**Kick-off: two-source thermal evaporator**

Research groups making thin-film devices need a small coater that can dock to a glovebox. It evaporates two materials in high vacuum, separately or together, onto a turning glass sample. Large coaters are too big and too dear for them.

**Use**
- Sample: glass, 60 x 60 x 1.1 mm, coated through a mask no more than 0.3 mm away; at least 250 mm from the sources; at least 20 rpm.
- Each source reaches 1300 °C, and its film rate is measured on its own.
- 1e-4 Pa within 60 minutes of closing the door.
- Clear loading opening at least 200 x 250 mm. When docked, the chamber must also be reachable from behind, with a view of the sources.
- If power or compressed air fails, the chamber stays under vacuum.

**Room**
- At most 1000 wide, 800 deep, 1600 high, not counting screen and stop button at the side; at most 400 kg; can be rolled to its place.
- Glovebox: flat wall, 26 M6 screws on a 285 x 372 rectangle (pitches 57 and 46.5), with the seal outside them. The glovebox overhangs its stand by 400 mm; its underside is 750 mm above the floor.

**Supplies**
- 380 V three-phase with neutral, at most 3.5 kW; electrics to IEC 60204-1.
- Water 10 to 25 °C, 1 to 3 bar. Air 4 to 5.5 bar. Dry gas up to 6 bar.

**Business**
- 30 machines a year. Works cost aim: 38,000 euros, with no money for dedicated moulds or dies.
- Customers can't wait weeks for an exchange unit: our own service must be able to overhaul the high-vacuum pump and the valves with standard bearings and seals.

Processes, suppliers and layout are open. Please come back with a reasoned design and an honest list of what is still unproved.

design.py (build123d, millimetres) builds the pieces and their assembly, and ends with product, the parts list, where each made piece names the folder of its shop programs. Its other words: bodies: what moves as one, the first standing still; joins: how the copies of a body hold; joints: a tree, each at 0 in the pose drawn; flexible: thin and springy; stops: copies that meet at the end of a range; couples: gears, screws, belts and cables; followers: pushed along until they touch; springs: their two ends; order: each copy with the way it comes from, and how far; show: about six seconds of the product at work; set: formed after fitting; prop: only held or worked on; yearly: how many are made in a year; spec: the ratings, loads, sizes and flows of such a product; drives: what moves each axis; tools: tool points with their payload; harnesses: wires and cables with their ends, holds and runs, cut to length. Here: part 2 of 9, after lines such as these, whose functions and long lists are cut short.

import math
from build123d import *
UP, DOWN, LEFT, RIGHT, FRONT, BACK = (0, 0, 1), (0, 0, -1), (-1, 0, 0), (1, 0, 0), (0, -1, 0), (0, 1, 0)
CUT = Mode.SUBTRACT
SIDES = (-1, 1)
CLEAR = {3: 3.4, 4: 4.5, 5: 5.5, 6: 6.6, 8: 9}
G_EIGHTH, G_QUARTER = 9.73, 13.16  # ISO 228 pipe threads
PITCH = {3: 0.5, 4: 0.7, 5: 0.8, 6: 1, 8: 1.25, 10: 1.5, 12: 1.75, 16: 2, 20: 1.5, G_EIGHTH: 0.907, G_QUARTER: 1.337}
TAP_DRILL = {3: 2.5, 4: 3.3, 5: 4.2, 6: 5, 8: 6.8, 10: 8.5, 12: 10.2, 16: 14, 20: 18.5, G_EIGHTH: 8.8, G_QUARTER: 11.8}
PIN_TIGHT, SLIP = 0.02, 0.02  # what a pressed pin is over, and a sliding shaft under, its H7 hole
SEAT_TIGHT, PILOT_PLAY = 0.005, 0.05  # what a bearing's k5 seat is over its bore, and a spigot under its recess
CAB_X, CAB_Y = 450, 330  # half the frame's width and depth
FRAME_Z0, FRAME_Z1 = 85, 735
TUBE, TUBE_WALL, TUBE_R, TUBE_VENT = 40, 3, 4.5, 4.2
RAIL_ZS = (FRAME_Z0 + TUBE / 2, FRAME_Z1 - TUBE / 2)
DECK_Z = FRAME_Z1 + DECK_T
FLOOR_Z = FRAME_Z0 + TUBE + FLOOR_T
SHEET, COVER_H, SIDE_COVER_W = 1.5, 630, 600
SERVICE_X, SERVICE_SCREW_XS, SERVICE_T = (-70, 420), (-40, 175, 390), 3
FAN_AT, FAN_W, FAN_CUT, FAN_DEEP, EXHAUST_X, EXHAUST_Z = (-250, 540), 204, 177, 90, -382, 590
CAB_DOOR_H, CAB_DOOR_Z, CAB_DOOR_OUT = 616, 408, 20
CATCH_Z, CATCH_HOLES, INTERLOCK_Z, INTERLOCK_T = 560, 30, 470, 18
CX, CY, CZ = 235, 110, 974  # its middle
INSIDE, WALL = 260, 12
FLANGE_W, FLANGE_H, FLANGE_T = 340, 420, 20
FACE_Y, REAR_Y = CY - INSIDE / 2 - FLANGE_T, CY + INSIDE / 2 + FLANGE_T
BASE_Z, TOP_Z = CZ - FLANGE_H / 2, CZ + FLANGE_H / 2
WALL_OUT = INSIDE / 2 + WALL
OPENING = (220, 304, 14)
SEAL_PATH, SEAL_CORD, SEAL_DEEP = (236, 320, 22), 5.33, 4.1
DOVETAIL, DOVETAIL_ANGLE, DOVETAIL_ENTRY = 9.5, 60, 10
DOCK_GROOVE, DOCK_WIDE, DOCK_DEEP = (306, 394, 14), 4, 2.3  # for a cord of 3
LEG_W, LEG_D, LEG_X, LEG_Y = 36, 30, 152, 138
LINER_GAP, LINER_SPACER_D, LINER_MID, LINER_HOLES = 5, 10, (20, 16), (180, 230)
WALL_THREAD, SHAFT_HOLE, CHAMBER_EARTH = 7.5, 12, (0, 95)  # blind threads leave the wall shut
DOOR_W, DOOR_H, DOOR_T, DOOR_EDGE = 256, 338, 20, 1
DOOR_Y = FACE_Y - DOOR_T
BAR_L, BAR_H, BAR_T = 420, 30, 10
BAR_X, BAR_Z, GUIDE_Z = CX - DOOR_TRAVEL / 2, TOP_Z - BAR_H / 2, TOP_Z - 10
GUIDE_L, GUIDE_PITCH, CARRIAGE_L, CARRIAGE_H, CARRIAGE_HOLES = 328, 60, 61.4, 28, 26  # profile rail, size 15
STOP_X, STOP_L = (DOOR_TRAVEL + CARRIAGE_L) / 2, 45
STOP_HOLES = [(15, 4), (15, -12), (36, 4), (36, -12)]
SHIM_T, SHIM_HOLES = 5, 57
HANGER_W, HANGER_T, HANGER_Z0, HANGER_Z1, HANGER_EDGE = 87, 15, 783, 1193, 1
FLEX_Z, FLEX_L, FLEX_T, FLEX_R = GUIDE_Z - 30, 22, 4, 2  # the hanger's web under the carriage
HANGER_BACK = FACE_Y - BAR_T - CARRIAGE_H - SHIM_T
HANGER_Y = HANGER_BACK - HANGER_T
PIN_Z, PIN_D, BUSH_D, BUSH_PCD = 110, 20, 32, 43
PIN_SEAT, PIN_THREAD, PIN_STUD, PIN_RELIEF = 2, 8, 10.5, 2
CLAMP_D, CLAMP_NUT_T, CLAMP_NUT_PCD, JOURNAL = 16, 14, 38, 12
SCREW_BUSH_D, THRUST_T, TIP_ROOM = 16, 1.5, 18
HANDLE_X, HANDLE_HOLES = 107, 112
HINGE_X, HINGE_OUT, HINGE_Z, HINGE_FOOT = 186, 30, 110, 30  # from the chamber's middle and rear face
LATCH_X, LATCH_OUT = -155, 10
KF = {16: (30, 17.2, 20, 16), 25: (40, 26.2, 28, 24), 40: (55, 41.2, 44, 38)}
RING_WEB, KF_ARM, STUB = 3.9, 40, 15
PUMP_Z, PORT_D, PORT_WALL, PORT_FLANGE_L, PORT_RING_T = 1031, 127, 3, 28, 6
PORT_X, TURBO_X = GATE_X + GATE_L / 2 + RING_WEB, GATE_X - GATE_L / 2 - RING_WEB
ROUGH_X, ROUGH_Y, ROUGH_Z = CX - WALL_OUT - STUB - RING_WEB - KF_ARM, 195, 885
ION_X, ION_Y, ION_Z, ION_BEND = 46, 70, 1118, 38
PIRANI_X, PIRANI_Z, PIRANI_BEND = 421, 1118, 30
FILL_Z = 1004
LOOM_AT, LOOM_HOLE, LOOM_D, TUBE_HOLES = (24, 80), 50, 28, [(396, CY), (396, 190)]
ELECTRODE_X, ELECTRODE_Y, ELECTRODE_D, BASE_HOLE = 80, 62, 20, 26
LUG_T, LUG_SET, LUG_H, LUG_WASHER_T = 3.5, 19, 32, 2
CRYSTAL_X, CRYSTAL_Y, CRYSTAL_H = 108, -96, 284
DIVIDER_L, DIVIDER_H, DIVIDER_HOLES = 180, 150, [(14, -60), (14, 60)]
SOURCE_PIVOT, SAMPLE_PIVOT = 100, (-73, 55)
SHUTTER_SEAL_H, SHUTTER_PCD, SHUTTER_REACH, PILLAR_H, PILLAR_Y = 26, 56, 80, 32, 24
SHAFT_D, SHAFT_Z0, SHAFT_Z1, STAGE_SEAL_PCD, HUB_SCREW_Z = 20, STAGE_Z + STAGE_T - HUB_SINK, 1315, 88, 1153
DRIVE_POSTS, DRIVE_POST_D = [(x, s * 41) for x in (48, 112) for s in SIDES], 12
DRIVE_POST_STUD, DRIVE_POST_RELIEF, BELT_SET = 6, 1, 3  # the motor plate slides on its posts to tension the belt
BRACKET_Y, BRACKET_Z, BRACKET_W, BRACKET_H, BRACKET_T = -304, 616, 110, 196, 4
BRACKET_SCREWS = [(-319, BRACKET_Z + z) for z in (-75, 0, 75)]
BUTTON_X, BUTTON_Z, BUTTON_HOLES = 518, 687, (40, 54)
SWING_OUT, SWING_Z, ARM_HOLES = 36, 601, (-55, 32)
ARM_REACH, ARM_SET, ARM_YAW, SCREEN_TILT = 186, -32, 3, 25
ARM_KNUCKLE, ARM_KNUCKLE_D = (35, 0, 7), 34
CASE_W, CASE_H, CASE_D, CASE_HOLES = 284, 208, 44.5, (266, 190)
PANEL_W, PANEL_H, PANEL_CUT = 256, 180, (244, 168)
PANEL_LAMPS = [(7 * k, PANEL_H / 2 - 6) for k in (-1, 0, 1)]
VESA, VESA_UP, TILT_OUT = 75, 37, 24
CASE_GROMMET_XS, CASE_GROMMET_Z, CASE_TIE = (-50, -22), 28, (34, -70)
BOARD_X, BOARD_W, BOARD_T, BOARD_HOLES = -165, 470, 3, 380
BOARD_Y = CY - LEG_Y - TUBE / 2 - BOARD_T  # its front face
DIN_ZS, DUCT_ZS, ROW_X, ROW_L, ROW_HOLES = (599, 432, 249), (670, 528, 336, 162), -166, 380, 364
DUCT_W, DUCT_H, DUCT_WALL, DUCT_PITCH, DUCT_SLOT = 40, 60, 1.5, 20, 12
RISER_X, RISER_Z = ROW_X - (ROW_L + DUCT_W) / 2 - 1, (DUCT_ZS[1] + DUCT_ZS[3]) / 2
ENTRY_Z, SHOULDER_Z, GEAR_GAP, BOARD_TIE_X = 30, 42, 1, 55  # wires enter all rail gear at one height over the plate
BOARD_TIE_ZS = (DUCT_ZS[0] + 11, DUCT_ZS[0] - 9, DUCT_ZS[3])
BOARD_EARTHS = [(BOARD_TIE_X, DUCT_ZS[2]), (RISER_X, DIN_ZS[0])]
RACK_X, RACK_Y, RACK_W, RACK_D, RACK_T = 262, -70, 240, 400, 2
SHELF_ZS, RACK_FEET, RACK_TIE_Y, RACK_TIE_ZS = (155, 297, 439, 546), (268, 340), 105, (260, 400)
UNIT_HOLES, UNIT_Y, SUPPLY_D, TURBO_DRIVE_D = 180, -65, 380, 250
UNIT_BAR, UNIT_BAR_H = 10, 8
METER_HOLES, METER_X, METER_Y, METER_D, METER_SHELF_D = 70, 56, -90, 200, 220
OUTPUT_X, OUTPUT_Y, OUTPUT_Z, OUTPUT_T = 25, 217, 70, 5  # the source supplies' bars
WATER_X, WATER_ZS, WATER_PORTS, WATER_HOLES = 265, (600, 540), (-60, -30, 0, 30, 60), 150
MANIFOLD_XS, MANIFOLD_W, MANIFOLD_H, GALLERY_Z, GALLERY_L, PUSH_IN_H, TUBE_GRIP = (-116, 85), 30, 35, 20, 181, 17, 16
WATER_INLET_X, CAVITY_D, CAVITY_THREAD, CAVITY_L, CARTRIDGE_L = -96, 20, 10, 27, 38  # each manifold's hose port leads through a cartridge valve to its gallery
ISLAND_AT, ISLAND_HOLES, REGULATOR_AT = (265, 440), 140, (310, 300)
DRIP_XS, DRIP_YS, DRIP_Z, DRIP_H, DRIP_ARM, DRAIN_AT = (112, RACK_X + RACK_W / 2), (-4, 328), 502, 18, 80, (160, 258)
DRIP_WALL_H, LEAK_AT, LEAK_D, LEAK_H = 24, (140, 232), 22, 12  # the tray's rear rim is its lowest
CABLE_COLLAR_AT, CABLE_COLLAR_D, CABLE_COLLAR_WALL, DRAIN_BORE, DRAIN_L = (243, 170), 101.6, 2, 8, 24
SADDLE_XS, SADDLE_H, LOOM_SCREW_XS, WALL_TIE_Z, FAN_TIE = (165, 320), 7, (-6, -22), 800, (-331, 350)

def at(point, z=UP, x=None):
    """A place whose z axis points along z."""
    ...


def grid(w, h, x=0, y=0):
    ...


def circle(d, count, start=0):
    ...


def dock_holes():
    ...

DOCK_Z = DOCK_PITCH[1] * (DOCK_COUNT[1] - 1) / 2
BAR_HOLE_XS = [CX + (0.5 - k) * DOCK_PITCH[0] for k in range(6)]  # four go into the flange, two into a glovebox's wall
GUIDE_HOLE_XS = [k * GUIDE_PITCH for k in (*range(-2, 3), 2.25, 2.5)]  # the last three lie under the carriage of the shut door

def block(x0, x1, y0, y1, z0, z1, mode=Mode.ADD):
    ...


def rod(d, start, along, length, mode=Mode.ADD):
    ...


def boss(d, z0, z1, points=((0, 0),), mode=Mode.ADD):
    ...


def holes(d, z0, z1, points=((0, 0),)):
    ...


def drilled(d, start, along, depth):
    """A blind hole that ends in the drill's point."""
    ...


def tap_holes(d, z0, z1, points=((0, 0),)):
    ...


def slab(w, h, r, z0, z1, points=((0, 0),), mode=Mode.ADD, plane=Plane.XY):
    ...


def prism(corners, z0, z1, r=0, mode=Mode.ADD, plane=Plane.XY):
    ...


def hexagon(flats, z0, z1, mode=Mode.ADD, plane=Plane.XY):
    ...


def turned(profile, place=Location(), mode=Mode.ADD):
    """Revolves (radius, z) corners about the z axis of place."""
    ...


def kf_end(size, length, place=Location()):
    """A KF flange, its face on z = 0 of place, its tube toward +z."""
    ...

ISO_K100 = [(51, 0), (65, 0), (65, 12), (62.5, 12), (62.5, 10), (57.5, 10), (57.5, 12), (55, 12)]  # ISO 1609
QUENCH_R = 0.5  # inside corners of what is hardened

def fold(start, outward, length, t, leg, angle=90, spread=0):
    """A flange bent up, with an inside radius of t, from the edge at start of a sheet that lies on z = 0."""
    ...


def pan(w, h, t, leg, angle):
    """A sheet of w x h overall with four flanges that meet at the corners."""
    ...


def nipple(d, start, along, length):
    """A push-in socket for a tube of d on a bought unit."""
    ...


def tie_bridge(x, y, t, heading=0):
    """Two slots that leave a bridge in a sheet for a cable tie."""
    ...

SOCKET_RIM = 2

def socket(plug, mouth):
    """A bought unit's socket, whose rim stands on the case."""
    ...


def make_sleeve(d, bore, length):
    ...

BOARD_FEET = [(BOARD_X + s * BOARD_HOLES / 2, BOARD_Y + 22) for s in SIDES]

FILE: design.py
def make_door_catch():
    with BuildPart() as catch:
        block(-8, 20, -22, 22, 0, 3)
        block(12, TUBE / 2 + CAB_DOOR_OUT - SHEET, -20, 20, 6, 18)
        block(12, 24, -20, 20, 3, 6)
        holes(CLEAR[4], 0, 3, [(0, s * CATCH_HOLES / 2) for s in SIDES])
    return catch.part


def make_door_switch():
    with BuildPart() as switch:
        slab(32, 44, 2, 0, INTERLOCK_T, [(7, 0)])
        holes(CLEAR[4], 0, INTERLOCK_T, [(0, s * CATCH_HOLES / 2) for s in SIDES])
    return switch.part


def make_door_magnet():
    with BuildPart() as magnet:
        slab(13, 40, 2, 6, INTERLOCK_T, [(TUBE / 2 + CAB_DOOR_OUT - SHEET - 6.5, 0)])
    return magnet.part


def make_loom_bracket():
    t, reach = RACK_T, LOOM_AT[1] - (CY - LEG_Y + TUBE / 2)
    with BuildPart() as bracket:
        block(2 * t, reach + 15, -15, 15, 0, t)
        fillet(bracket.edges().filter_by(Axis.Z).group_by(Axis.X)[-1], 5)
        fold((2 * t, 0), LEFT, 30, t, 38)
        tie_bridge(reach, 0, t, 90)
        for x in LOOM_SCREW_XS:
            rod(CLEAR[5], (0, 0, LOOM_AT[0] - LOOM_D / 2 - x), RIGHT, t, CUT)
    return bracket.part


def make_filter_fan():
    """Keeps the cabinet within 15 K of the room at 750 W of losses."""
    edge, way_in = FAN_CUT / 2, FAN_CUT - 17
    with BuildPart() as fan:
        slab(FAN_W, FAN_W, 6, 0, 16)
        slab(FAN_CUT - 0.6, FAN_CUT - 0.6, 2, -FAN_DEEP, 0)
        for s in SIDES:
            prism([(s * (edge - 1), -SHEET), (s * (edge + 0.6), -SHEET), (s * (edge - 1), -10)], -15, 15, plane=Plane.XZ)  # catches
        holes(way_in, -FAN_DEEP, 8)
        slab(way_in + 10, 6, 0, 8, 16, [(0, 12 * k) for k in range(-7, 8)], CUT)
        slab(way_in + 4, 8, 0, -FAN_DEEP, 4 - FAN_DEEP)
        boss(70, -FAN_DEEP, -34)
        for k in range(5):
            with Locations(Rot(0, 0, 72 * k) * Pos(53, 0, -54) * Rot(35, 0, 0)):
                Box(46, 40, 1.5)
    return fan.part


# Screen, arm and stop button
BUTTON_SCREWS = grid(*BUTTON_HOLES, BUTTON_X, BUTTON_Z)
ARM_SCREWS = [(BUTTON_X, SWING_Z + z) for z in ARM_HOLES]
STOP_NECK, PANEL_VIEW = 12, (206, 118)
STOP_PORT = "M12 4", at((0, 0, -STOP_NECK), DOWN)
PANEL_PORTS = {name: (plug, at((x, -25 - SOCKET_RIM, CASE_GROMMET_Z), FRONT)) for name, plug, x in zip(("data", "supply"), ("D-sub 9", "pluggable 5.08 2"), CASE_GROMMET_XS)}


def make_screen_bracket():
    t = BRACKET_T
    with BuildPart() as bracket:
        block(2 * t, BRACKET_W, -BRACKET_H / 2, BRACKET_H / 2, 0, t)
        fold((2 * t, 0), LEFT, BRACKET_H, t, 22)
        holes(CLEAR[4], 0, t, [(x - CAB_X, z - BRACKET_Z) for x, z in BUTTON_SCREWS])
        holes(CLEAR[6], 0, t, [(x - CAB_X, z - BRACKET_Z) for x, z in ARM_SCREWS])
        holes(18, 0, t, [(BUTTON_X - CAB_X, BUTTON_Z - BRACKET_Z)])
        for y, z in BRACKET_SCREWS:
            rod(CLEAR[6], (0, z - BRACKET_Z, BRACKET_Y + t - y), RIGHT, t, CUT)
    return bracket.part


def make_stop_box():
    with BuildPart() as box:
        slab(68, 68, 6, 0, 27)
        holes(4, 0, 10, grid(*BUTTON_HOLES))
        boss(15, SOCKET_RIM - STOP_NECK, 0)
        socket(*STOP_PORT)
    return box.part


LID_SCREWS, LID_SCREW_Z = grid(52, 52), 49


def make_stop_lid():
    with BuildPart() as lid:
        slab(68, 68, 6, 27, 53)
        fillet(lid.edges().group_by(Axis.Z)[-1], 3)
        holes(7, LID_SCREW_Z, 53, LID_SCREWS)
        boss(29.5, 53, 64)
        holes(20.2, 50, 64)
    return lid.part


def make_lid_screw():
    with BuildPart() as head:
        boss(6, 0, 2.5)
        for w, h in ((3.5, 0.8), (0.8, 3.5)):
            slab(w, h, 0, 1, 2.5, mode=CUT)
    return head.part


def make_stop_button():
    with BuildPart() as button:
        boss(42, 68, 82)
        fillet(button.edges().group_by(Axis.Z)[-1], 6)
        boss(20, 54, 68)
    return button.part


def make_arm_base():
    with BuildPart() as base:
        slab(55, 117, 6, -SWING_OUT, 12 - SWING_OUT, [(0, -14.5)], plane=Plane.XZ)
        turned([(0, -87), (18, -87), (21, -84), (21, -78), (15, -78), (15, -73), (22, -73), (22, -21), (8, -21), (8, 18), (0, 18)])
        block(-18, 18, 0, SWING_OUT - 6, -73, -21)
        for z in ARM_HOLES:
            rod(6, (0, SWING_OUT, z), FRONT, 11, CUT)
    return base.part


def make_arm_link():
    end, r = ARM_REACH - 12, ARM_KNUCKLE_D / 2
    with BuildPart() as link:
        boss(42, -21, 21)
        fillet(link.edges().sort_by(Axis.Z)[-1], 8)
        prism([(0, -11), (end - 35, ARM_SET - 11), (end, ARM_SET - 11), (end, ARM_SET + 11), (end - 32, ARM_SET + 11), (0, 11)], -21, 21, r=3)
        holes(16.1, -21, 18.5)
        rod(12, (end, ARM_SET, 0), RIGHT, 24)
        rod(20, (end + 24, ARM_SET, 0), RIGHT, 5)
        turned([(0, -8), (r, -8), (r, 19), (r - 3, 22), (0, 22)], at(ARM_KNUCKLE, FRONT))
        rod(9, ARM_KNUCKLE, FRONT, 24)  # friction screw
    return link.part


def make_arm_head():
    with BuildPart() as head:
        slab(VESA + 15, VESA + 15, 7, 0, 3)
        block(-12, 12, -13, 13, 3, TILT_OUT)
        rod(26, (-12, 0, TILT_OUT), RIGHT, 24)
        rod(12.1, (-12, 0, TILT_OUT), RIGHT, 24, CUT)
        holes(CLEAR[4], 0, 3, grid(VESA, VESA))
    return head.part


def make_screen_case():
    with BuildPart() as case:
        pan(CASE_W, CASE_H, SHEET, CASE_D - 2 * SHEET, 90)
        slab(*PANEL_CUT, 1, 0, SHEET, mode=CUT)
        for x in CASE_GROMMET_XS:
            rod(14, (x, -CASE_H / 2, CASE_GROMMET_Z), BACK, SHEET, CUT)
    return case.part


def make_screen_back():
    with BuildPart() as back:
        slab(CASE_W - 4, CASE_H - 4, 3, 0, 3)
        holes(CLEAR[4], 0, 3, grid(*CASE_HOLES))
        holes(4, 0, 3, grid(VESA, VESA, 0, VESA_UP))  # VESA 75
        tie_bridge(*CASE_TIE, 3, 90)
    return back.part


def make_touch_panel():
    with BuildPart() as panel:
        slab(PANEL_W, PANEL_H, 3, -5, 0)
        chamfer(panel.edges().group_by(Axis.Z)[0], 1.5)
        slab(*PANEL_VIEW, 0, -5, -3.5, mode=CUT)
        holes(3, -5, -4.5, PANEL_LAMPS)
        slab(PANEL_CUT[0] - 0.4, PANEL_CUT[1] - 0.4, 2, 0, 16)
        slab(200, 100, 2, 16, 36, [(0, 25)])
        for port in PANEL_PORTS.values():
            socket(*port)
    return panel.part


def make_panel_clip():
    with BuildPart() as clip:
        block(-8, 8, 0, 8, 8, 15)
        boss(4, SHEET, 24, [(0, 4.5)])
    return clip.part


def make_touch_glass():
    with BuildPart() as glass:
        slab(PANEL_VIEW[0] - 2.4, PANEL_VIEW[1] - 2.4, 0, -4.6, -3.5)
    return glass.part


# Electrics, air and water
# The cables that end on the two rows of terminals, from left to right: kind, diameter, nets of the cores
SIGNAL_CABLES = {
    "left flow": ("black cable", 3, "24V FLOW1"),
    "turbo remote": ("grey cable", 4.8, "24V AT_SPEED START 0V"),
    "source 1 remote": ("grey screened cable", 5.5, "SET1 AMPS1 ON1 0V"),
    "roughing switch": ("grey cable", 3, "24V ROUGH_OPEN"),
    "screen data": ("grey twisted pair cable", 5, "BUS1_A BUS1_B"),
    "stop button": ("grey cable", 4.8, "S11 STOP1 S21 STOP2"),
    "right flow": ("black cable", 3, "FLOW1 FLOW"),
    "gate switch": ("grey cable", 3, "24V GATE_SHUT"),
    "leak sensor": ("black cable", 3, "24V DRY 0V"),
    "foreline switch": ("grey cable", 3, "24V FORE_OPEN"),
    "source 2 remote": ("grey screened cable", 5.5, "SET2 AMPS2 ON2 0V"),
    "fill valve": ("black cable", 4, "FILL 0V"),
    "gauge remote": ("grey screened cable", 5.5, "FLOW HEAT ION PIRANI 0V 24V SEALED"),
    "sample switch": ("black cable", 3, "24V SAMPLE_OPEN"),
    "stage motor": ("black screened cable", 5.5, "A+ A- B+ B-"),
    "left switch": ("black cable", 3, "24V LEFT_OPEN"),
    "water valve": ("black cable", 4, "WATER 0V"),
    "monitor": ("grey twisted pair cable", 5.5, "24V 0V FILM_END BUS2_A BUS2_B"),
    "screen supply": ("black cable", 5, "24V 0V"),
    "island": ("grey cable", 6, "GATE SAMPLE ROUGH FORE LEFT RIGHT 0V"),
    "right switch": ("black cable", 3, "24V RIGHT_OPEN"),
    "left door": ("grey cable", 4.8, "STOP1 S12 STOP2 S22"),
    "home sensor": ("black cable", 4, "24V HOME 0V"),
}
MAINS_CABLES = {
    "feeder": ("grey cable", 10.6, "L1 L2 L3 N PE"),
    "source 1": ("black cable", 7.1, "SOURCE1 N PE"),
    "source 2": ("black cable", 7.1, "SOURCE2 N PE"),
    "turbo drive": ("black cable", 7.1, "TURBO N PE"),
    "vane pump": ("grey cable", 7.1, "PUMP N PE"),
    "gauges": ("black cable", 7.1, "CONTROL N PE"),
    "fan": ("grey cable", 7.1, "CONTROL N PE"),
}
SIGNAL_ROW, MAINS_ROW = (" ".join(nets for _, _, nets in cables.values()) for cables in (SIGNAL_CABLES, MAINS_CABLES))
BRIDGED = ("24V", "0V", "CONTROL", "N", "PE")  # by combs along the terminals; PE by the rail

# Rail gear: width, height, depth, terminals a side, their pitch
GEAR = {
    "Rail stop": (6, 44, 36, 0, 0),
    "Signal terminals": (5 * len(SIGNAL_ROW.split()), 50, 48, len(SIGNAL_ROW.split()), 5),
    "Mains terminals": (6.2 * len(MAINS_ROW.split()), 56, 48, len(MAINS_ROW.split()), 6.2),
    "Control supply": (63, 100, 110, 4, 7.6),
    "Control breaker": (18, 82, 74, 1, 18),
    "Safety relay": (45, 100, 112, 8, 5),
    "Controller": (110, 100, 78, 20, 5),
    "Analogue module": (45, 100, 78, 7, 5),
    "Stepper drive": (34, 100, 84, 6, 5),
    "Main breaker": (54, 82, 74, 3, 18),
    "Main contactor": (45, 78, 94, 5, 8.5),
    "Branch breaker": (18, 82, 74, 1, 18),
    "Contactor": (18, 82, 68, 3, 5.5),
}
# Each rail from left to right, with the nets wired to the upper and the lower terminals
RAILS = [
    {"Rail stop-1": ("", ""), "Signal terminals-1": ("", SIGNAL_ROW), "Rail stop-2": ("", "")},
    {
        "Rail stop-3": ("", ""),
        "Branch breaker-1": ("1L3", "CONTROL"),
        "Control supply-1": ("DC - 0V", "CONTROL N PE"),
        "Control breaker-1": ("DC", "24V"),
        "Safety relay-1": ("24V S11 S12 S21 S22 24V 24V DC", "0V READY - - - MAIN SAFE MOTOR"),
        "Controller-1": (
            "24V 0V SAFE FLOW HEAT AT_SPEED GATE_SHUT FORE_OPEN ROUGH_OPEN SAMPLE_OPEN HOME LEFT_OPEN RIGHT_OPEN FILM_END SEALED DRY BUS1_A BUS1_B BUS2_A BUS2_B",
            "24V RESET WATER SAFE ON1 ON2 START FILL GATE SAMPLE ROUGH FORE LEFT RIGHT PUMP_ON STEP DIR",  # two groups of outputs, each after its supply
        ),
        "Analogue module-1": ("24V 0V ION PIRANI AMPS1 AMPS2", "SET1 SET2"),
        "Stepper drive-1": ("A+ A- B+ B-", "MOTOR 0V STEP DIR 0V SEALED"),
        "Rail stop-4": ("", ""),
    },
    {
        "Rail stop-5": ("", ""),
        "Main breaker-1": ("L1 L2 L3", "1L1 1L2 1L3"),
        "Main contactor-1": ("1L1 1L2 1L3 RESET MAIN", "2L1 2L2 2L3 READY 0V"),
        "Mains terminals-1": (MAINS_ROW, ""),
        "Branch breaker-2": ("2L3", "3L3"),
        "Branch breaker-3": ("2L1", "3L1"),
        "Branch breaker-4": ("2L2", "3L2"),
        "Branch breaker-5": ("2L3", "TURBO"),
        "Contactor-1": ("3L1 3L2 HEAT", "SOURCE1 SOURCE2 0V"),
        "Contactor-2": ("3L3 - PUMP_ON", "PUMP - 0V"),
        "Rail stop-6": ("", ""),
    },
]
BOARD_SCREWS = [(ROW_X + s * ROW_HOLES / 2, z) for z in DIN_ZS + DUCT_ZS for s in SIDES] + [(RISER_X, RISER_Z + s * ROW_HOLES / 2) for s in SIDES]


def make_mounting_plate():
    t = BOARD_T
    with BuildPart() as plate:  # seen from behind
        block(-BOARD_W / 2, BOARD_W / 2, 2 * t, FRAME_Z1 - 6 - FLOOR_Z, 0, t)
        fillet(plate.edges().filter_by(Axis.Z).group_by(Axis.Y)[-1], 5)
        fold((0, 2 * t), FRONT, BOARD_W, t, 28)
        holes(4, 0, t, [(BOARD_X - x, z - FLOOR_Z) for x, z in BOARD_SCREWS])
        holes(5, 0, t, [(BOARD_X - x, z - FLOOR_Z) for x, z in BOARD_EARTHS])
        holes(CLEAR[5], 0, t, [(s * BOARD_HOLES / 2, RAIL_ZS[1] - FLOOR_Z) for s in SIDES])
        for z in BOARD_TIE_ZS:
            tie_bridge(BOARD_X - BOARD_TIE_X, z - FLOOR_Z, t)
        for x, y in BOARD_FEET:
            rod(CLEAR[5], (BOARD_X - x, 0, y - BOARD_Y), BACK, t, CUT)
    return plate.part


def mirrored(half):
    return half + [(-y, z) for y, z in half[::-1]]


def make_din_rail():
    with BuildPart() as rail:  # EN 60715, 35 x 7.5
        prism(mirrored([(13.5, 0), (13.5, 6.5), (17.5, 6.5), (17.5, 7.5), (12.5, 7.5), (12.5, 1)]), -ROW_L / 2, ROW_L / 2, plane=Plane.YZ)
        holes(CLEAR[4], 0, 1, [(s * ROW_HOLES / 2, 0) for s in SIDES])
    return rail.part


def make_wire_duct(length, openings=()):
    """Where another duct meets it, the fingers of its -y wall are broken out."""
    out, inside, count = DUCT_W / 2, DUCT_W / 2 - DUCT_WALL, ROW_L // DUCT_PITCH // 2
    with BuildPart() as duct:
        prism(mirrored([(out, 0), (out, DUCT_H), (inside - 1, DUCT_H), (inside - 1, DUCT_H - 3), (inside, DUCT_H - 3), (inside, 1)]), -length / 2, length / 2, plane=Plane.YZ)
        slab(DUCT_SLOT, DUCT_W, 0, 10, DUCT_H, [(DUCT_PITCH * k, 0) for k in range(-count, count + 1)], CUT)
        for x in openings:
            block(x - out, x + out, -out, 0, 5, DUCT_H, CUT)
        holes(CLEAR[4], 0, 1, [(s * ROW_HOLES / 2, 0) for s in SIDES])
    return duct.part


def make_duct_lid(length):
    out, lip = DUCT_W / 2, DUCT_W / 2 - DUCT_WALL - 1
    with BuildPart() as lid:
        prism(mirrored([(out, DUCT_WALL), (out, 0), (lip, 0), (lip, -3), (lip + 0.6, -3), (lip - 0.4, -6), (lip - 1.2, -6), (lip - 1.2, 0)]), -length / 2, length / 2, plane=Plane.YZ)
    return lid.part


def pole_xs(kind):
    *_, poles, pitch = GEAR[kind]
    return [(k - (poles - 1) / 2) * pitch for k in range(poles)]


def make_rail_device(kind):
    """A device that clips on a 35 mm rail, with a row of screw terminals above and below."""
    w, h, d, poles, pitch = GEAR[kind]
    with BuildPart() as device:
        block(-w / 2, w / 2, -h / 2, h / 2, 3, min(d, SHOULDER_Z))
        block(-w / 2, w / 2, 12 - h / 2, h / 2 - 12, 3, d)
        block(-w / 2, w / 2, -17, 17, 3, 6.5, CUT)
        block(-w / 2, w / 2, -17.5, 17.5, 6.5, 7.5, CUT)
        if poles:
            holes(3.5, SHOULDER_Z - 5, SHOULDER_Z, [(x, s * (h / 2 - 6)) for x in pole_xs(kind) for s in SIDES])
            slab(min(7, pitch - 1.2), 18, 0, ENTRY_Z - 3, ENTRY_Z + 3, [(x, s * h / 2) for x in pole_xs(kind) for s in SIDES], CUT)
        if "terminals" in kind:
            slab(0.4, h, 0, SHOULDER_Z - 1, d, [(x + pitch / 2, 0) for x in pole_xs(kind)[:-1]], CUT)
        if "breaker" in kind:
            block(2 - w / 2, w / 2 - 2, 0, 7, d, d + 9)
    return device.part


def rack_side(side):
    """Its x runs toward the back on the right side, toward the front on the left."""
    t, half, step = RACK_T, RACK_D / 2, METER_Y + METER_SHELF_D / 2
    low, high, tray = (z - FLOOR_Z for z in (*SHELF_ZS[2:], DRIP_Z))
    lap = [(DRIP_ARM - RACK_Y, tray + DRIP_H)] if side > 0 else [(DRIP_YS[0] - RACK_Y - 4, tray), (DRIP_YS[0] - RACK_Y - 4, tray + DRIP_H)]
    arm = [(step, tray - 30), (DRIP_ARM - RACK_Y, tray - 10), (DRIP_ARM - RACK_Y, tray)] if side < 0 else [(step, tray - 20), (DRIP_ARM - RACK_Y, tray)]
    arm += [*lap, (step, high)]  # the drip tray lies on the left arm and against the right one
    with BuildPart() as wall:
        prism([(side * x, y) for x, y in ((-half, 2 * t), (half, 2 * t), (half, low), (step, low), *arm, (-half, high))][::side], 0, t)
        fillet([edge for edge in wall.edges().filter_by(Axis.Z) if edge.center().Y >= low], 4)
        fold((0, 2 * t), FRONT, RACK_D, t, 18)
        slab(300, 60, 10, 0, t, [(0, z - FLOOR_Z + 55) for z in SHELF_ZS[:2]], CUT)
        slab(160, 50, 10, 0, t, [(side * METER_Y, low + 45)], CUT)
        if side > 0:
            for z in RACK_TIE_ZS:
                tie_bridge(RACK_TIE_Y - RACK_Y, z - FLOOR_Z, t, 90)
        for s in SIDES:
            rod(CLEAR[5], (s * RACK_FEET[1] / 2, 0, (RACK_FEET[0] - RACK_W) / 2), BACK, t, CUT)
    return wall.part


def make_left_rack_side():
    return rack_side(-1)


def make_right_rack_side():
    return rack_side(1)


def bar_screws(apart, depth, x=0):
    """They stand ahead of all the units' faces, so that each unit is undone and drawn out through the right door."""
    return [(x + s * apart / 2, -(depth + UNIT_BAR) / 2) for s in SIDES]


UNIT_SCREWS = bar_screws(UNIT_HOLES, SUPPLY_D)
METER_SCREWS = [p for s in SIDES for p in bar_screws(METER_HOLES, METER_D, s * METER_X)]


def shelf(depth, screws):
    t = RACK_T
    with BuildPart() as sheet:
        slab(RACK_W - 4 * t, depth, 0, 0, t)
        for s in SIDES:
            fold((s * (RACK_W / 2 - 2 * t), 0), (s, 0, 0), depth, t, 16)
        holes(CLEAR[4], 0, t, screws)
    return sheet.part


def make_rack_shelf():
    return shelf(RACK_D, UNIT_SCREWS)


def make_meter_shelf():
    return shelf(METER_SHELF_D, METER_SCREWS)


DRIP_X, DRIP_Y = sum(DRIP_XS) / 2, sum(DRIP_YS) / 2


def make_drip_tray():
    """Lies under every water joint in the cabinet, and would spill at the back, away from the mains plugs; the source cables pass it inside a collar."""
    t = SHEET
    x, y = ((high - low) / 2 - 2 * t for low, high in (DRIP_XS, DRIP_YS))
    with BuildPart() as tray:
        block(-x, x, -y, y, 0, t)
        for s, rim in zip(SIDES, (DRIP_WALL_H, DRIP_H)):
            fold((s * x, 0), (s, 0, 0), 2 * y, t, DRIP_WALL_H - 2 * t)
            fold((0, s * y), (0, s, 0), 2 * x, t, rim - 2 * t)
        for d, (u, v) in ((CABLE_COLLAR_D - 2 * CABLE_COLLAR_WALL, CABLE_COLLAR_AT), (DRAIN_BORE, DRAIN_AT)):
            holes(d, 0, t, [(u - DRIP_X, v - DRIP_Y)])
    return tray.part


def make_leak_sensor():
    """Its prism looks into a slit over the tray's floor, which draws in the first film of water."""
    with BuildPart() as sensor:
        boss(LEAK_D, 0, LEAK_H)
        chamfer(sensor.edges().group_by(Axis.Z)[-1], 1.5)
        block(-LEAK_D, LEAK_D, -3, 3, 0, 0.5, CUT)
    return sensor.part


def make_cable_collar():
    return make_sleeve(CABLE_COLLAR_D, CABLE_COLLAR_D - 2 * CABLE_COLLAR_WALL, DRIP_H)


def make_drain_socket():
    with BuildPart() as drain:
        boss(16, 0, DRAIN_L - 12)
        hexagon(19, DRAIN_L - 12, DRAIN_L)
        holes(DRAIN_BORE, 0, DRAIN_L)
        holes(12, DRAIN_L - TUBE_GRIP, DRAIN_L)
    return drain.part


def rear_ports(depth, **ports):
    return {name: (plug, at((x, depth / 2 + SOCKET_RIM, z), BACK)) for name, (plug, x, z) in ports.items()}


SUPPLY_PORTS = rear_ports(SUPPLY_D, mains=("C13", -85, 30), remote=("D-sub 9", 80, 30))
TURBO_PORTS = rear_ports(TURBO_DRIVE_D, mains=("C13", -85, 22), pump=("M23 8", -25, 45), remote=("D-sub 9", 80, 45))
GAUGE_PORTS = rear_ports(METER_D, mains=("C13", -33, 15), remote=("D-sub 9", -33, 45), ion=("M17 4", -1, 30), collector=("BNC", 23, 30), pirani=("M8 4", 42, 30))
MONITOR_PORTS = rear_ports(METER_D, left=("BNC", -36, 30), right=("BNC", -12, 30), remote=("D-sub 9", 26, 30))


def instrument(w, d, h, screws, ports):
    """A case with display and knob toward -y and sockets toward +y, and a tapped fixing bar along the foot of its face."""
    block(-w / 2, w / 2, -d / 2, d / 2, 0, h)
    block(-0.4 * w, 0.1 * w, -d / 2, 1 - d / 2, 0.5 * h, 0.85 * h, CUT)
    rod(0.22 * h, (0.3 * w, -d / 2, 0.65 * h), FRONT, 10)
    slab(4, 4, 0, 0.12 * h, 0.36 * h, [(0.08 * w * k, -d / 2) for k in range(-5, 6)], CUT)
    block(-w / 2, w / 2, -d / 2 - UNIT_BAR, -d / 2, 0, UNIT_BAR_H)
    holes(4, 0, UNIT_BAR_H, screws)
    for port in ports.values():
        socket(*port)


def make_source_supply():
    with BuildPart() as supply:
        instrument(220, SUPPLY_D, 125, UNIT_SCREWS, SUPPLY_PORTS)
        slab(5, 6, 0, 88, 116, [(10 * k, SUPPLY_D / 2) for k in range(-9, 10)], CUT)  # air outlet
        for s in SIDES:
            block(s * OUTPUT_X - 12, s * OUTPUT_X + 12, SUPPLY_D / 2, OUTPUT_Y + 12, OUTPUT_Z, OUTPUT_Z + OUTPUT_T)
        holes(CLEAR[8], OUTPUT_Z, OUTPUT_Z + OUTPUT_T, [(s * OUTPUT_X, OUTPUT_Y) for s in SIDES])
    return supply.part


def make_turbo_drive():
    with BuildPart() as drive:
        instrument(220, TURBO_DRIVE_D, 90, bar_screws(UNIT_HOLES, TURBO_DRIVE_D), TURBO_PORTS)
    return drive.part


def make_meter(ports):
    with BuildPart() as meter:
        instrument(105, METER_D, 60, bar_screws(METER_HOLES, METER_D), ports)
    return meter.part


def make_cable_lug():
    with BuildPart() as lug:
        slab(LUG_SET + 17, 20, 6, 0, LUG_T, [(LUG_SET / 2 - 1.5, 0)])
        boss(14, 0, LUG_H, [(LUG_SET, 0)])
        holes(12, LUG_H - 2, LUG_H, [(LUG_SET, 0)])  # the barrel is crimped solid below its mouth
        holes(8.4, 0, LUG_T)
    return lug.part


GALLERY = at((MANIFOLD_XS[0], 0, GALLERY_Z), LEFT)


def make_water_manifold():
    core = TAP_DRILL[CAVITY_D] / 2
    with BuildPart() as manifold:
        block(*MANIFOLD_XS, -MANIFOLD_W / 2, MANIFOLD_W / 2, 0, MANIFOLD_H)
        drilled(TAP_DRILL[G_QUARTER], GALLERY.position, RIGHT, GALLERY_L)
        turned([(0, 0), (core, 0), (core, -CAVITY_L), (0, -CAVITY_L - 0.6 * core)], GALLERY, CUT)
        rod(CAVITY_D, GALLERY.position, RIGHT, CAVITY_THREAD + 2, CUT)
        holes(TAP_DRILL[G_QUARTER], 0, GALLERY_Z - 2, [(WATER_INLET_X, 0)])
        holes(G_QUARTER, 0, 9, [(WATER_INLET_X, 0)])
        holes(TAP_DRILL[G_EIGHTH], GALLERY_Z + 2, MANIFOLD_H, [(x, 0) for x in WATER_PORTS])
        holes(G_EIGHTH, MANIFOLD_H - 8, MANIFOLD_H, [(x, 0) for x in WATER_PORTS])
        tap_holes(5, 0, 8.5, [(s * WATER_HOLES / 2, 0) for s in SIDES])
    return manifold.part


def cartridge():
    """Water passes between its waist and its nose, which seals in the gallery. Seals and poppet are not drawn"""
    r, nose = CAVITY_D / 2, (TAP_DRILL[G_QUARTER] - 2 * PILOT_PLAY) / 2
    turned([(0, -CARTRIDGE_L), (nose - 0.5, -CARTRIDGE_L), (nose, 1 - CARTRIDGE_L), (nose, -CAVITY_THREAD), (r, -CAVITY_THREAD), (r, 0), (0, 0)])
    hexagon(24, 0, 7)
    holes(7, -CARTRIDGE_L, -CAVITY_THREAD - 4)
    rod(6, (-r, 0, MANIFOLD_XS[0] - WATER_INLET_X), RIGHT, CAVITY_D, CUT)


WATER_COIL_D, WATER_COIL_END = 28, 42


def make_water_valve():
    with BuildPart() as valve:
        cartridge()
        boss(WATER_COIL_D, 7, WATER_COIL_END)
        chamfer(valve.edges().group_by(Axis.Z)[-1], 2)
    return valve.part


def make_check_valve():
    with BuildPart() as valve:
        cartridge()
    return valve.part


FLOW_SWITCH_H, FLOW_LEAD, SOURCE_PORTS = 32, at((-6, 14, 16), LEFT), (2, 4)


def make_flow_switch():
    """Stands in one source's return, between hose fitting and manifold."""
    with BuildPart() as switch:
        boss(G_EIGHTH, -6, 0)
        hexagon(19, 0, FLOW_SWITCH_H)
        block(-6, 6, 9, 17, 6, FLOW_SWITCH_H - 6)  # reed contact
        holes(5, -6, FLOW_SWITCH_H)
        holes(G_EIGHTH, FLOW_SWITCH_H - 8, FLOW_SWITCH_H)
    return switch.part


ISLAND_XS = [19 * (k - 2.5) for k in range(6)]
ISLAND_PORTS = {2 * k + port: (x, 9 * s) for k, x in enumerate(ISLAND_XS) for port, s in enumerate(SIDES[: 1 if k in (2, 3) else 2])}  # the angle valves take one tube
ISLAND_EXHAUSTS = [(ISLAND_XS[k], 25 * s) for k in (0, 1, 4, 5) for s in SIDES]  # of the gate's and the shutters' valves
ISLAND_FACE, ISLAND_TOP, ISLAND_SOCKET = 50, 62, ("D-sub 9", at((-78 - SOCKET_RIM, 0, 14), LEFT))

def make_valve_island():
    with BuildPart() as island:
        block(-78, 78, -29, 29, 0, 24)
        slab(18, 90, 2, 24, ISLAND_FACE, [(x, -12) for x in ISLAND_XS])
        holes(5, ISLAND_FACE - 6, ISLAND_FACE, ISLAND_EXHAUSTS)
        for x, y in ISLAND_PORTS.values():
            nipple(4, (x, y, ISLAND_FACE), UP, ISLAND_TOP - ISLAND_FACE)
        nipple(6, (78, 0, 12), RIGHT, 14)
        socket(*ISLAND_SOCKET)
        holes(5, 0, 10, [(s * ISLAND_HOLES / 2, 0) for s in SIDES])
    return island.part


def make_exhaust_throttle():
    """Set and locked so that a shutter takes a second, and meets its stop with 2 mJ; the gate takes two."""
    with BuildPart() as throttle:
        boss(5, -4, 0)
        hexagon(8, 0, 4)
        boss(9, 4, 12)
        hexagon(7, 12, 14)
        boss(5, 14, 20)
        holes(2.5, -4, 10)
        rod(1.5, (-5, 0, 8), RIGHT, 10, CUT)
    return throttle.part


def make_air_regulator():
    with BuildPart() as regulator:
        block(-20, 20, -20, 20, 0, 50)
        rod(30, (0, 20, 30), BACK, 42)
        rod(34, (0, -20, 30), FRONT, 70)
        boss(38, 50, 68)
        for s in SIDES:
            nipple(6, (s * 20, 0, 30), (s, 0, 0), 12)
        holes(5, 0, 10, [(s * 12, 0) for s in SIDES])
    return regulator.part


GAS_CASE, GAS_OUTLET = 44, 56


def make_gas_regulator():
    """Its inlet passes the panel. At 30 mbar each door bears 230 N; if the seat leaks, the relief valve holds that to 530 N."""
    with BuildPart() as regulator:
        turned([(0, -22), (7, -22), (7, 0), (18, 0), (18, 12), (32, 20), (32, 28), (22, 36), (22, GAS_CASE), (0, GAS_CASE)])
        nipple(6, (0, 0, GAS_CASE), UP, GAS_OUTLET - GAS_CASE)
        boss(12, GAS_CASE, GAS_CASE + 10, [(0, -14)])  # relief valve
        holes(4, GAS_CASE + 4, GAS_CASE + 10, [(0, -14)])
        holes(4, -22, GAS_OUTLET)
        holes(6, -22, TUBE_GRIP - 22)
    return regulator.part


ISOLATOR_H, ISOLATOR_PITCH, ISOLATOR_ENTRY = 50, 13, -52


def make_isolator():
    with BuildPart() as switch:
        slab(5 * ISOLATOR_PITCH, ISOLATOR_H, 2, -SERVICE_T - 60, -SERVICE_T)
        slab(6, 18, 0, ISOLATOR_ENTRY - 3, ISOLATOR_ENTRY + 3, [(ISOLATOR_PITCH * k, s * ISOLATOR_H / 2) for k in range(-2, 3) for s in SIDES], CUT)
        boss(22, -SERVICE_T, 4)
        block(-1.55, 1.55, 8, 13.5, -SERVICE_T, 0)
    return switch.part


def make_isolator_plate():
    with BuildPart() as plate:
        slab(64, 64, 5, 0, 6)
        holes(22, 0, 4)
        holes(8.1, 4, 6)
    return plate.part


def make_isolator_knob():
    with BuildPart() as knob:
        boss(8, 4, 6)
        boss(40, 6, 10)
        slab(10, 44, 4, 10, 20)
    return knob.part


def make_bulkhead(thread, flats, bore, stop=0):
    with BuildPart() as fitting:
        boss(thread, -18, 0)
        hexagon(flats, 0, 6)
        boss(flats - 3, 6, 19)
        holes(bore - 2 * stop, -18, 19)
        for z in (-18, 19 - TUBE_GRIP):
            holes(bore, z, z + TUBE_GRIP)
    return fitting.part


# Chamber: plates TIG-welded from the inside
def seal_sweep(section_at, mode, middle=SEAL_PATH):
    """Sweeps the section about a seal's middle line: width, height and corner radius."""
    with BuildSketch() as path:
        RectangleRounded(*middle)
    sweep(section_at, path.sketch.wire(), mode=mode)


def door_flange():
    """A frame whose sealing face lies on z = 0, with a dovetail groove."""
    slab(FLANGE_W, FLANGE_H, 2, -FLANGE_T, 0)
    slab(*OPENING, -FLANGE_T, 0, mode=CUT)
    x, floor, mouth = SEAL_PATH[0] / 2, DOVETAIL / 2, DOVETAIL / 2 - SEAL_DEEP / math.tan(math.radians(DOVETAIL_ANGLE))
    with BuildSketch(Plane.XZ) as groove:
        Polygon((x - floor, -SEAL_DEEP), (x + floor, -SEAL_DEEP), (x + mouth, 0), (x - mouth, 0), align=None)
    seal_sweep(groove.sketch, CUT)
    holes(DOVETAIL_ENTRY, -SEAL_DEEP, 0, [(0, SEAL_PATH[1] / 2)])  # the cutter's way in, which also vents the groove


def make_front_flange():
    w, h, r = DOCK_GROOVE
    with BuildPart() as flange:
        door_flange()
        with BuildSketch():
            RectangleRounded(w + DOCK_WIDE, h + DOCK_WIDE, r + DOCK_WIDE / 2)
            RectangleRounded(w - DOCK_WIDE, h - DOCK_WIDE, r - DOCK_WIDE / 2, mode=CUT)
        extrude(amount=-DOCK_DEEP, mode=CUT)
        tap_holes(6, 0, -12, dock_holes())
    return flange.part


HINGE_SCREWS = [(HINGE_X - HINGE_FOOT, s * HINGE_Z + k * 17.5) for s in SIDES for k in SIDES]
LATCH_SCREWS = [(LATCH_X, s * 23) for s in SIDES]


def make_rear_flange():
    with BuildPart() as flange:
        door_flange()
        tap_holes(6, 0, -12, HINGE_SCREWS + LATCH_SCREWS)
    return flange.part


def make_laid_seal(middle, d, deep):
    """An O-ring as it lies in an oblong groove."""
    with BuildPart() as seal:
        with BuildSketch(Plane.XZ, mode=Mode.PRIVATE) as cord:
            with Locations((middle[0] / 2, d / 2 - deep)):
                Circle(d / 2)
        seal_sweep(cord.sketch, Mode.ADD, middle)
    return seal.part


LINER_SCREWS = grid(*LINER_HOLES, *LINER_MID)
PORT_HOLE, STUB_HOLE, ELBOW_HOLE = (d + 0.1 for d in (PORT_D, KF[16][2], KF[25][2]))  # stock tubes slide in for welding


def make_left_wall():
    with BuildPart() as wall:
        slab(INSIDE, FLANGE_H - 2 * WALL, 0, 0, WALL)
        holes(PORT_HOLE, 0, WALL, [(0, PUMP_Z - CZ)])
        holes(STUB_HOLE, 0, WALL, [(ROUGH_Y - CY, ROUGH_Z - CZ)])
        holes(ELBOW_HOLE, 0, WALL, [(ION_Y - CY, ION_Z - CZ)])
        tap_holes(4, WALL, WALL - WALL_THREAD, LINER_SCREWS)
    return wall.part


def make_right_wall():
    with BuildPart() as wall:
        slab(INSIDE, FLANGE_H - 2 * WALL, 0, 0, WALL)
        holes(STUB_HOLE, 0, WALL, [(0, FILL_Z - CZ), (0, PIRANI_Z - CZ)])
        tap_holes(4, 0, WALL_THREAD, LINER_SCREWS)
    return wall.part


def shutter_screws(x=0, y=0):
    return [(x + u, y + v) for u, v in circle(SHUTTER_PCD, 4, 45)]


def make_chamber_roof():
    with BuildPart() as roof:
        slab(2 * WALL_OUT, INSIDE, 0, 0, WALL)
        holes(BASE_HOLE, 0, WALL)
        holes(SHAFT_HOLE, 0, WALL, [SAMPLE_PIVOT])
        tap_holes(5, WALL, WALL - WALL_THREAD, circle(STAGE_SEAL_PCD, 6) + shutter_screws(*SAMPLE_PIVOT))
        tap_holes(6, WALL, WALL - DRIVE_POST_STUD - PITCH[6], DRIVE_POSTS)
    return roof.part


ELECTRODES = grid(2 * ELECTRODE_X, 2 * ELECTRODE_Y)


def make_chamber_floor():
    with BuildPart() as floor:
        slab(2 * WALL_OUT, INSIDE, 0, 0, WALL)
        holes(BASE_HOLE, 0, WALL, ELECTRODES + [(s * CRYSTAL_X, CRYSTAL_Y) for s in SIDES])  # baseplate holes for 1 inch bolts
        for s in SIDES:
            holes(SHAFT_HOLE, 0, WALL, [(s * SOURCE_PIVOT, 0)])
            tap_holes(5, 0, WALL_THREAD, shutter_screws(s * SOURCE_PIVOT))
        tap_holes(4, WALL, WALL - WALL_THREAD, DIVIDER_HOLES)
        tap_holes(5, 0, WALL_THREAD, [CHAMBER_EARTH])
    return floor.part


def make_chamber_leg():
    edge = LEG_Y - (CY - FACE_Y)
    with BuildPart() as leg:
        block(-LEG_W / 2, LEG_W / 2, edge, edge + LEG_D, 0, BASE_Z - DECK_Z)
        tap_holes(8, 0, 14)
    return leg.part


def make_middle_leg():
    with BuildPart() as leg:
        slab(54, FLANGE_T, 4, 0, BASE_Z - DECK_Z)
    return leg.part


def make_port_tube():
    return make_sleeve(PORT_D, PORT_D - 2 * PORT_WALL, CX - INSIDE / 2 - PORT_X - PORT_FLANGE_L)


PORT_NECK, PORT_SPIGOT = PORT_FLANGE_L - PORT_RING_T, 108


def make_port_flange():
    r = PORT_SPIGOT / 2 - 0.05
    with BuildPart() as flange:
        turned(ISO_K100 + [(55, PORT_NECK), (r, PORT_NECK), (r, PORT_FLANGE_L), (51, PORT_FLANGE_L)])
    return flange.part


def make_port_ring():
    """Centres the flange's neck in the wider tube."""
    r, pilot, t = PORT_SPIGOT / 2, PORT_D / 2 - PORT_WALL - 0.15, PORT_RING_T
    with BuildPart() as ring:
        turned([(r, 0), (PORT_D / 2, 0), (PORT_D / 2, t), (pilot, t), (pilot, t + 2), (pilot - 2, t + 2), (pilot - 4, t), (r, t)])
    return ring.part


def make_wall_stub():
    with BuildPart() as stub:
        kf_end(16, STUB + WALL)
    return stub.part


def make_pirani_stub():
    with BuildPart() as stub:
        kf_end(16, STUB)
    return stub.part


def make_ion_stub():
    with BuildPart() as stub:
        kf_end(25, STUB)
    return stub.part


def make_weld_elbow(size, bend, reach):
    """Its upright end lies at z = bend over the origin, its long leg runs toward +x."""
    _, _, tube, bore = KF[size]
    with BuildPart() as elbow:
        with BuildSketch(Plane.YZ.offset(bend), mode=Mode.PRIVATE) as section:
            Circle(tube / 2)
            Circle(bore / 2, mode=CUT)
        revolve(section.sketch, Axis((bend, 0, bend), BACK), 90)
        extrude(section.sketch, reach - bend)
    return elbow.part


def liner_sheet():
    slab(LINER_HOLES[0] + 20, LINER_HOLES[1] + 26, 5, 0, 1, [LINER_MID])
    holes(CLEAR[4], 0, 1, LINER_SCREWS)


def make_left_liner():
    with BuildPart() as liner:
        liner_sheet()
        slab(116, 11, 5, 0, 1, [(0, PUMP_Z - CZ + 14 * k) for k in range(-4, 5)], CUT)
        holes(20, 0, 1, [(ROUGH_Y - CY, ROUGH_Z - CZ)])
    return liner.part


def make_right_liner():
    with BuildPart() as liner:
        liner_sheet()
    return liner.part


# Sliding door
STOP_SCREWS = [(s * (STOP_X + x), GUIDE_Z + z) for s in SIDES for x, z in STOP_HOLES]
BUSH_SCREWS = [(x, s * PIN_Z + z) for s in SIDES for x, z in circle(BUSH_PCD, 4)]


def make_rail_bar():
    with BuildPart() as bar:
        slab(BAR_L, BAR_H, 0, 0, BAR_T)
        holes(CLEAR[6], 0, BAR_T, [(x - BAR_X, CZ + DOCK_Z - BAR_Z) for x in BAR_HOLE_XS])
        holes(4, 0, BAR_T, [(x, GUIDE_Z - BAR_Z) for x in GUIDE_HOLE_XS] + [(x, z - BAR_Z) for x, z in STOP_SCREWS])
    return bar.part


def make_guide_rail():
    with BuildPart() as rail:
        block(-GUIDE_L / 2, GUIDE_L / 2, -7.5, 7.5, 0, 15)
        for s in SIDES:
            prism([(s * 7.5, 5), (s * 5.5, 7), (s * 5.5, 9), (s * 7.5, 11)], -GUIDE_L / 2, GUIDE_L / 2, mode=CUT, plane=Plane.YZ)
        holes(CLEAR[4], 0, 15, [(x, 0) for x in GUIDE_HOLE_XS])
        holes(7.5, 9.7, 15, [(x, 0) for x in GUIDE_HOLE_XS])
    return rail.part


def make_guide_carriage():
    half = [(7.55, 0), (7.55, 5.05), (5.55, 7.05), (5.55, 8.95), (7.55, 10.95), (7.55, 15.05)]
    with BuildPart() as carriage:
        slab(CARRIAGE_L, 33, 0, 4.3, 26)
        slab(39.4, 34, 0, 4.3, CARRIAGE_H)
        prism(half + [(-y, z) for y, z in half[::-1]], -CARRIAGE_L / 2, CARRIAGE_L / 2, mode=CUT, plane=Plane.YZ)
        holes(4, CARRIAGE_H - 6, CARRIAGE_H, grid(CARRIAGE_HOLES, CARRIAGE_HOLES))
    return carriage.part


STOP_HEAD, STOP_FOOT, STOP_NOTCH, CAP_SINK = 26, 8, (5, 4), 8


def end_block(side):
    outline = [(0, -20), (STOP_L, -20), (STOP_L, 10), (STOP_HEAD, 10), (STOP_HEAD, 14), (0, 14)]
    points = [(side * x, z) for x, z in STOP_HOLES]
    with BuildPart() as stop:
        with BuildSketch() as plan:
            Polygon(*[(side * x, y) for x, y in outline[::side]], align=None)
            fillet(plan.vertices().sort_by_distance((side * STOP_HEAD, 10, 0))[0], 3.5)
        extrude(amount=20)
        block(side * STOP_HEAD, side * STOP_L, -20, 14, STOP_FOOT, 20, CUT)
        block(0, side * STOP_NOTCH[0], -20, 14, 0, STOP_NOTCH[1], CUT)  # clears the bar's screw
        holes(CLEAR[4], 0, 20, points)
        holes(CAP_SINK, 16, 20, points[:2])
    return stop.part


def make_left_end_block():
    return end_block(-1)


def make_right_end_block():
    return end_block(1)


def make_carriage_plate():
    with BuildPart() as plate:
        slab(70, 36, 2, 0, SHIM_T)
        holes(CLEAR[4], 0, SHIM_T, grid(CARRIAGE_HOLES, CARRIAGE_HOLES))
        holes(4, 0, SHIM_T, grid(SHIM_HOLES, CARRIAGE_HOLES))
    return plate.part


def make_hanger():
    """A beam on two supports, keeper and carriage. The web is its hinge: 8 N m on the handwheel (2.7 kN) stresses it with 150 MPa, and rolls the carriage with 63 N m of the 120 that it bears."""
    top = [p for w in (CARRIAGE_HOLES, SHIM_HOLES) for p in grid(w, CARRIAGE_HOLES, 0, GUIDE_Z - CZ)]
    with BuildPart() as hanger:
        slab(HANGER_W, HANGER_Z1 - HANGER_Z0, 2, 0, HANGER_T, [(0, (HANGER_Z0 + HANGER_Z1) / 2 - CZ)])
        chamfer(hanger.edges().group_by(Axis.Z)[-1], HANGER_EDGE)  # leads it in behind the keeper's lip
        slab(FLEX_L, 2 * (HANGER_T - FLEX_T), FLEX_R, -HANGER_W / 2, HANGER_W / 2, [(FLEX_Z - CZ, 0)], CUT, Plane.YZ)
        holes(BUSH_D, 0, HANGER_T, [(0, s * PIN_Z) for s in SIDES])  # H7, for the ball bushes
        holes(5, 0, HANGER_T, BUSH_SCREWS)
        holes(SCREW_BUSH_D, 0, HANGER_T)  # H7, for the plain bush
        holes(CLEAR[4], 0, HANGER_T, top)
        holes(CAP_SINK, HANGER_T - 4, HANGER_T, top)
    return hanger.part


def make_ball_bush():
    r = (BUSH_D - SLIP) / 2
    with BuildPart() as bush:
        turned([(10, -34), (r - 0.5, -34), (r, -33), (r, 0), (27, 0), (27, 8), (15, 8), (15, 6.5), (10, 6.5)])
        holes(CLEAR[5], 0, 8, circle(BUSH_PCD, 4))
        holes(9, 2.9, 8, circle(BUSH_PCD, 4))
    return bush.part


PIN_L, PIN_SLOT = DOOR_Y - HANGER_Y + PIN_SEAT + 8, (3, 2.5)


def make_guide_pin():
    r, stud, relief = (PIN_D - SLIP) / 2, PIN_THREAD / 2, PIN_RELIEF / 2
    wide, deep = PIN_SLOT
    with BuildPart() as pin:
        turned([(0, -PIN_STUD), (stud - 1, -PIN_STUD), (stud, 1 - PIN_STUD), (stud, 0), (r - 0.5, 0), (r, 0.5), (r, PIN_L - 2), (r - 1, PIN_L), (0, PIN_L)])
        with Locations((0, 0, -relief)):
            Torus(stud, relief, mode=CUT)
        slab(wide, 2 * deep, QUENCH_R, -r, r, [(0, PIN_L)], CUT, Plane.XZ)  # for a screwdriver
    return pin.part


PIN_PLACES, PIN_TAPPED = [(0, s * PIN_Z) for s in SIDES], PIN_SEAT + PIN_STUD + 2


def make_front_door():
    with BuildPart() as door:
        slab(DOOR_W, DOOR_H, 3, -DOOR_T, 0)
        chamfer(door.edges().group_by(Axis.Z)[-1], DOOR_EDGE)
        holes(PIN_D, -PIN_SEAT, 0, PIN_PLACES)  # H7, locates the pins
        tap_holes(PIN_THREAD, 0, -PIN_TAPPED, PIN_PLACES)
        tap_holes(6, 0, -13, grid(2 * HANDLE_X, HANDLE_HOLES))
        tap_holes(5, 0, -12, circle(CLAMP_NUT_PCD, 4, 45))
        holes(TIP_ROOM, -6, 0)  # for the screw's tip
    return door.part


def make_clamp_nut():
    with BuildPart() as nut:
        turned([(CLAMP_D / 2, 0), (25, 0), (25, 6), (13, 6), (13, CLAMP_NUT_T), (CLAMP_D / 2, CLAMP_NUT_T)])
        holes(CLEAR[5], 0, 6, circle(CLAMP_NUT_PCD, 4, 45))
    return nut.part


WHEEL_SEAT, WHEEL_SCREW = DOOR_Y - HANGER_Y + THRUST_T + 0.1, 8
CLAMP_COLLAR = DOOR_Y - HANGER_BACK - THRUST_T
CLAMP_RELIEF = (CLAMP_COLLAR - 7, CLAMP_COLLAR - 3)
WHEEL_FLAT, WHEEL_FLAT_ZS = 5, (WHEEL_SEAT + WHEEL_SCREW - 3, WHEEL_SEAT + WHEEL_SCREW + 3)


def make_clamp_screw():
    r, end = JOURNAL / 2 - SLIP, WHEEL_SEAT + 26
    z0, z1 = CLAMP_RELIEF
    with BuildPart() as screw:
        turned([(0, 0), (6.5, 0), (CLAMP_D / 2, 1.5), (CLAMP_D / 2, z0), (6.5, z0), (6.5, z1), (11, z1), (11, CLAMP_COLLAR), (r, CLAMP_COLLAR), (r, end - 1), (r - 1, end), (0, end)])
        block(-r, r, WHEEL_FLAT, JOURNAL, *WHEEL_FLAT_ZS, CUT)  # the set screw's seat takes torque and pull
    return screw.part


def make_screw_bush():
    r, bore = SCREW_BUSH_D / 2 + PIN_TIGHT, JOURNAL / 2
    with BuildPart() as bush:
        turned([(bore + 0.5, -THRUST_T), (11, -THRUST_T), (11, 0), (r, 0), (r, HANGER_T - 1), (r - 0.3, HANGER_T), (bore, HANGER_T), (bore, 0.5 - THRUST_T)])
    return bush.part
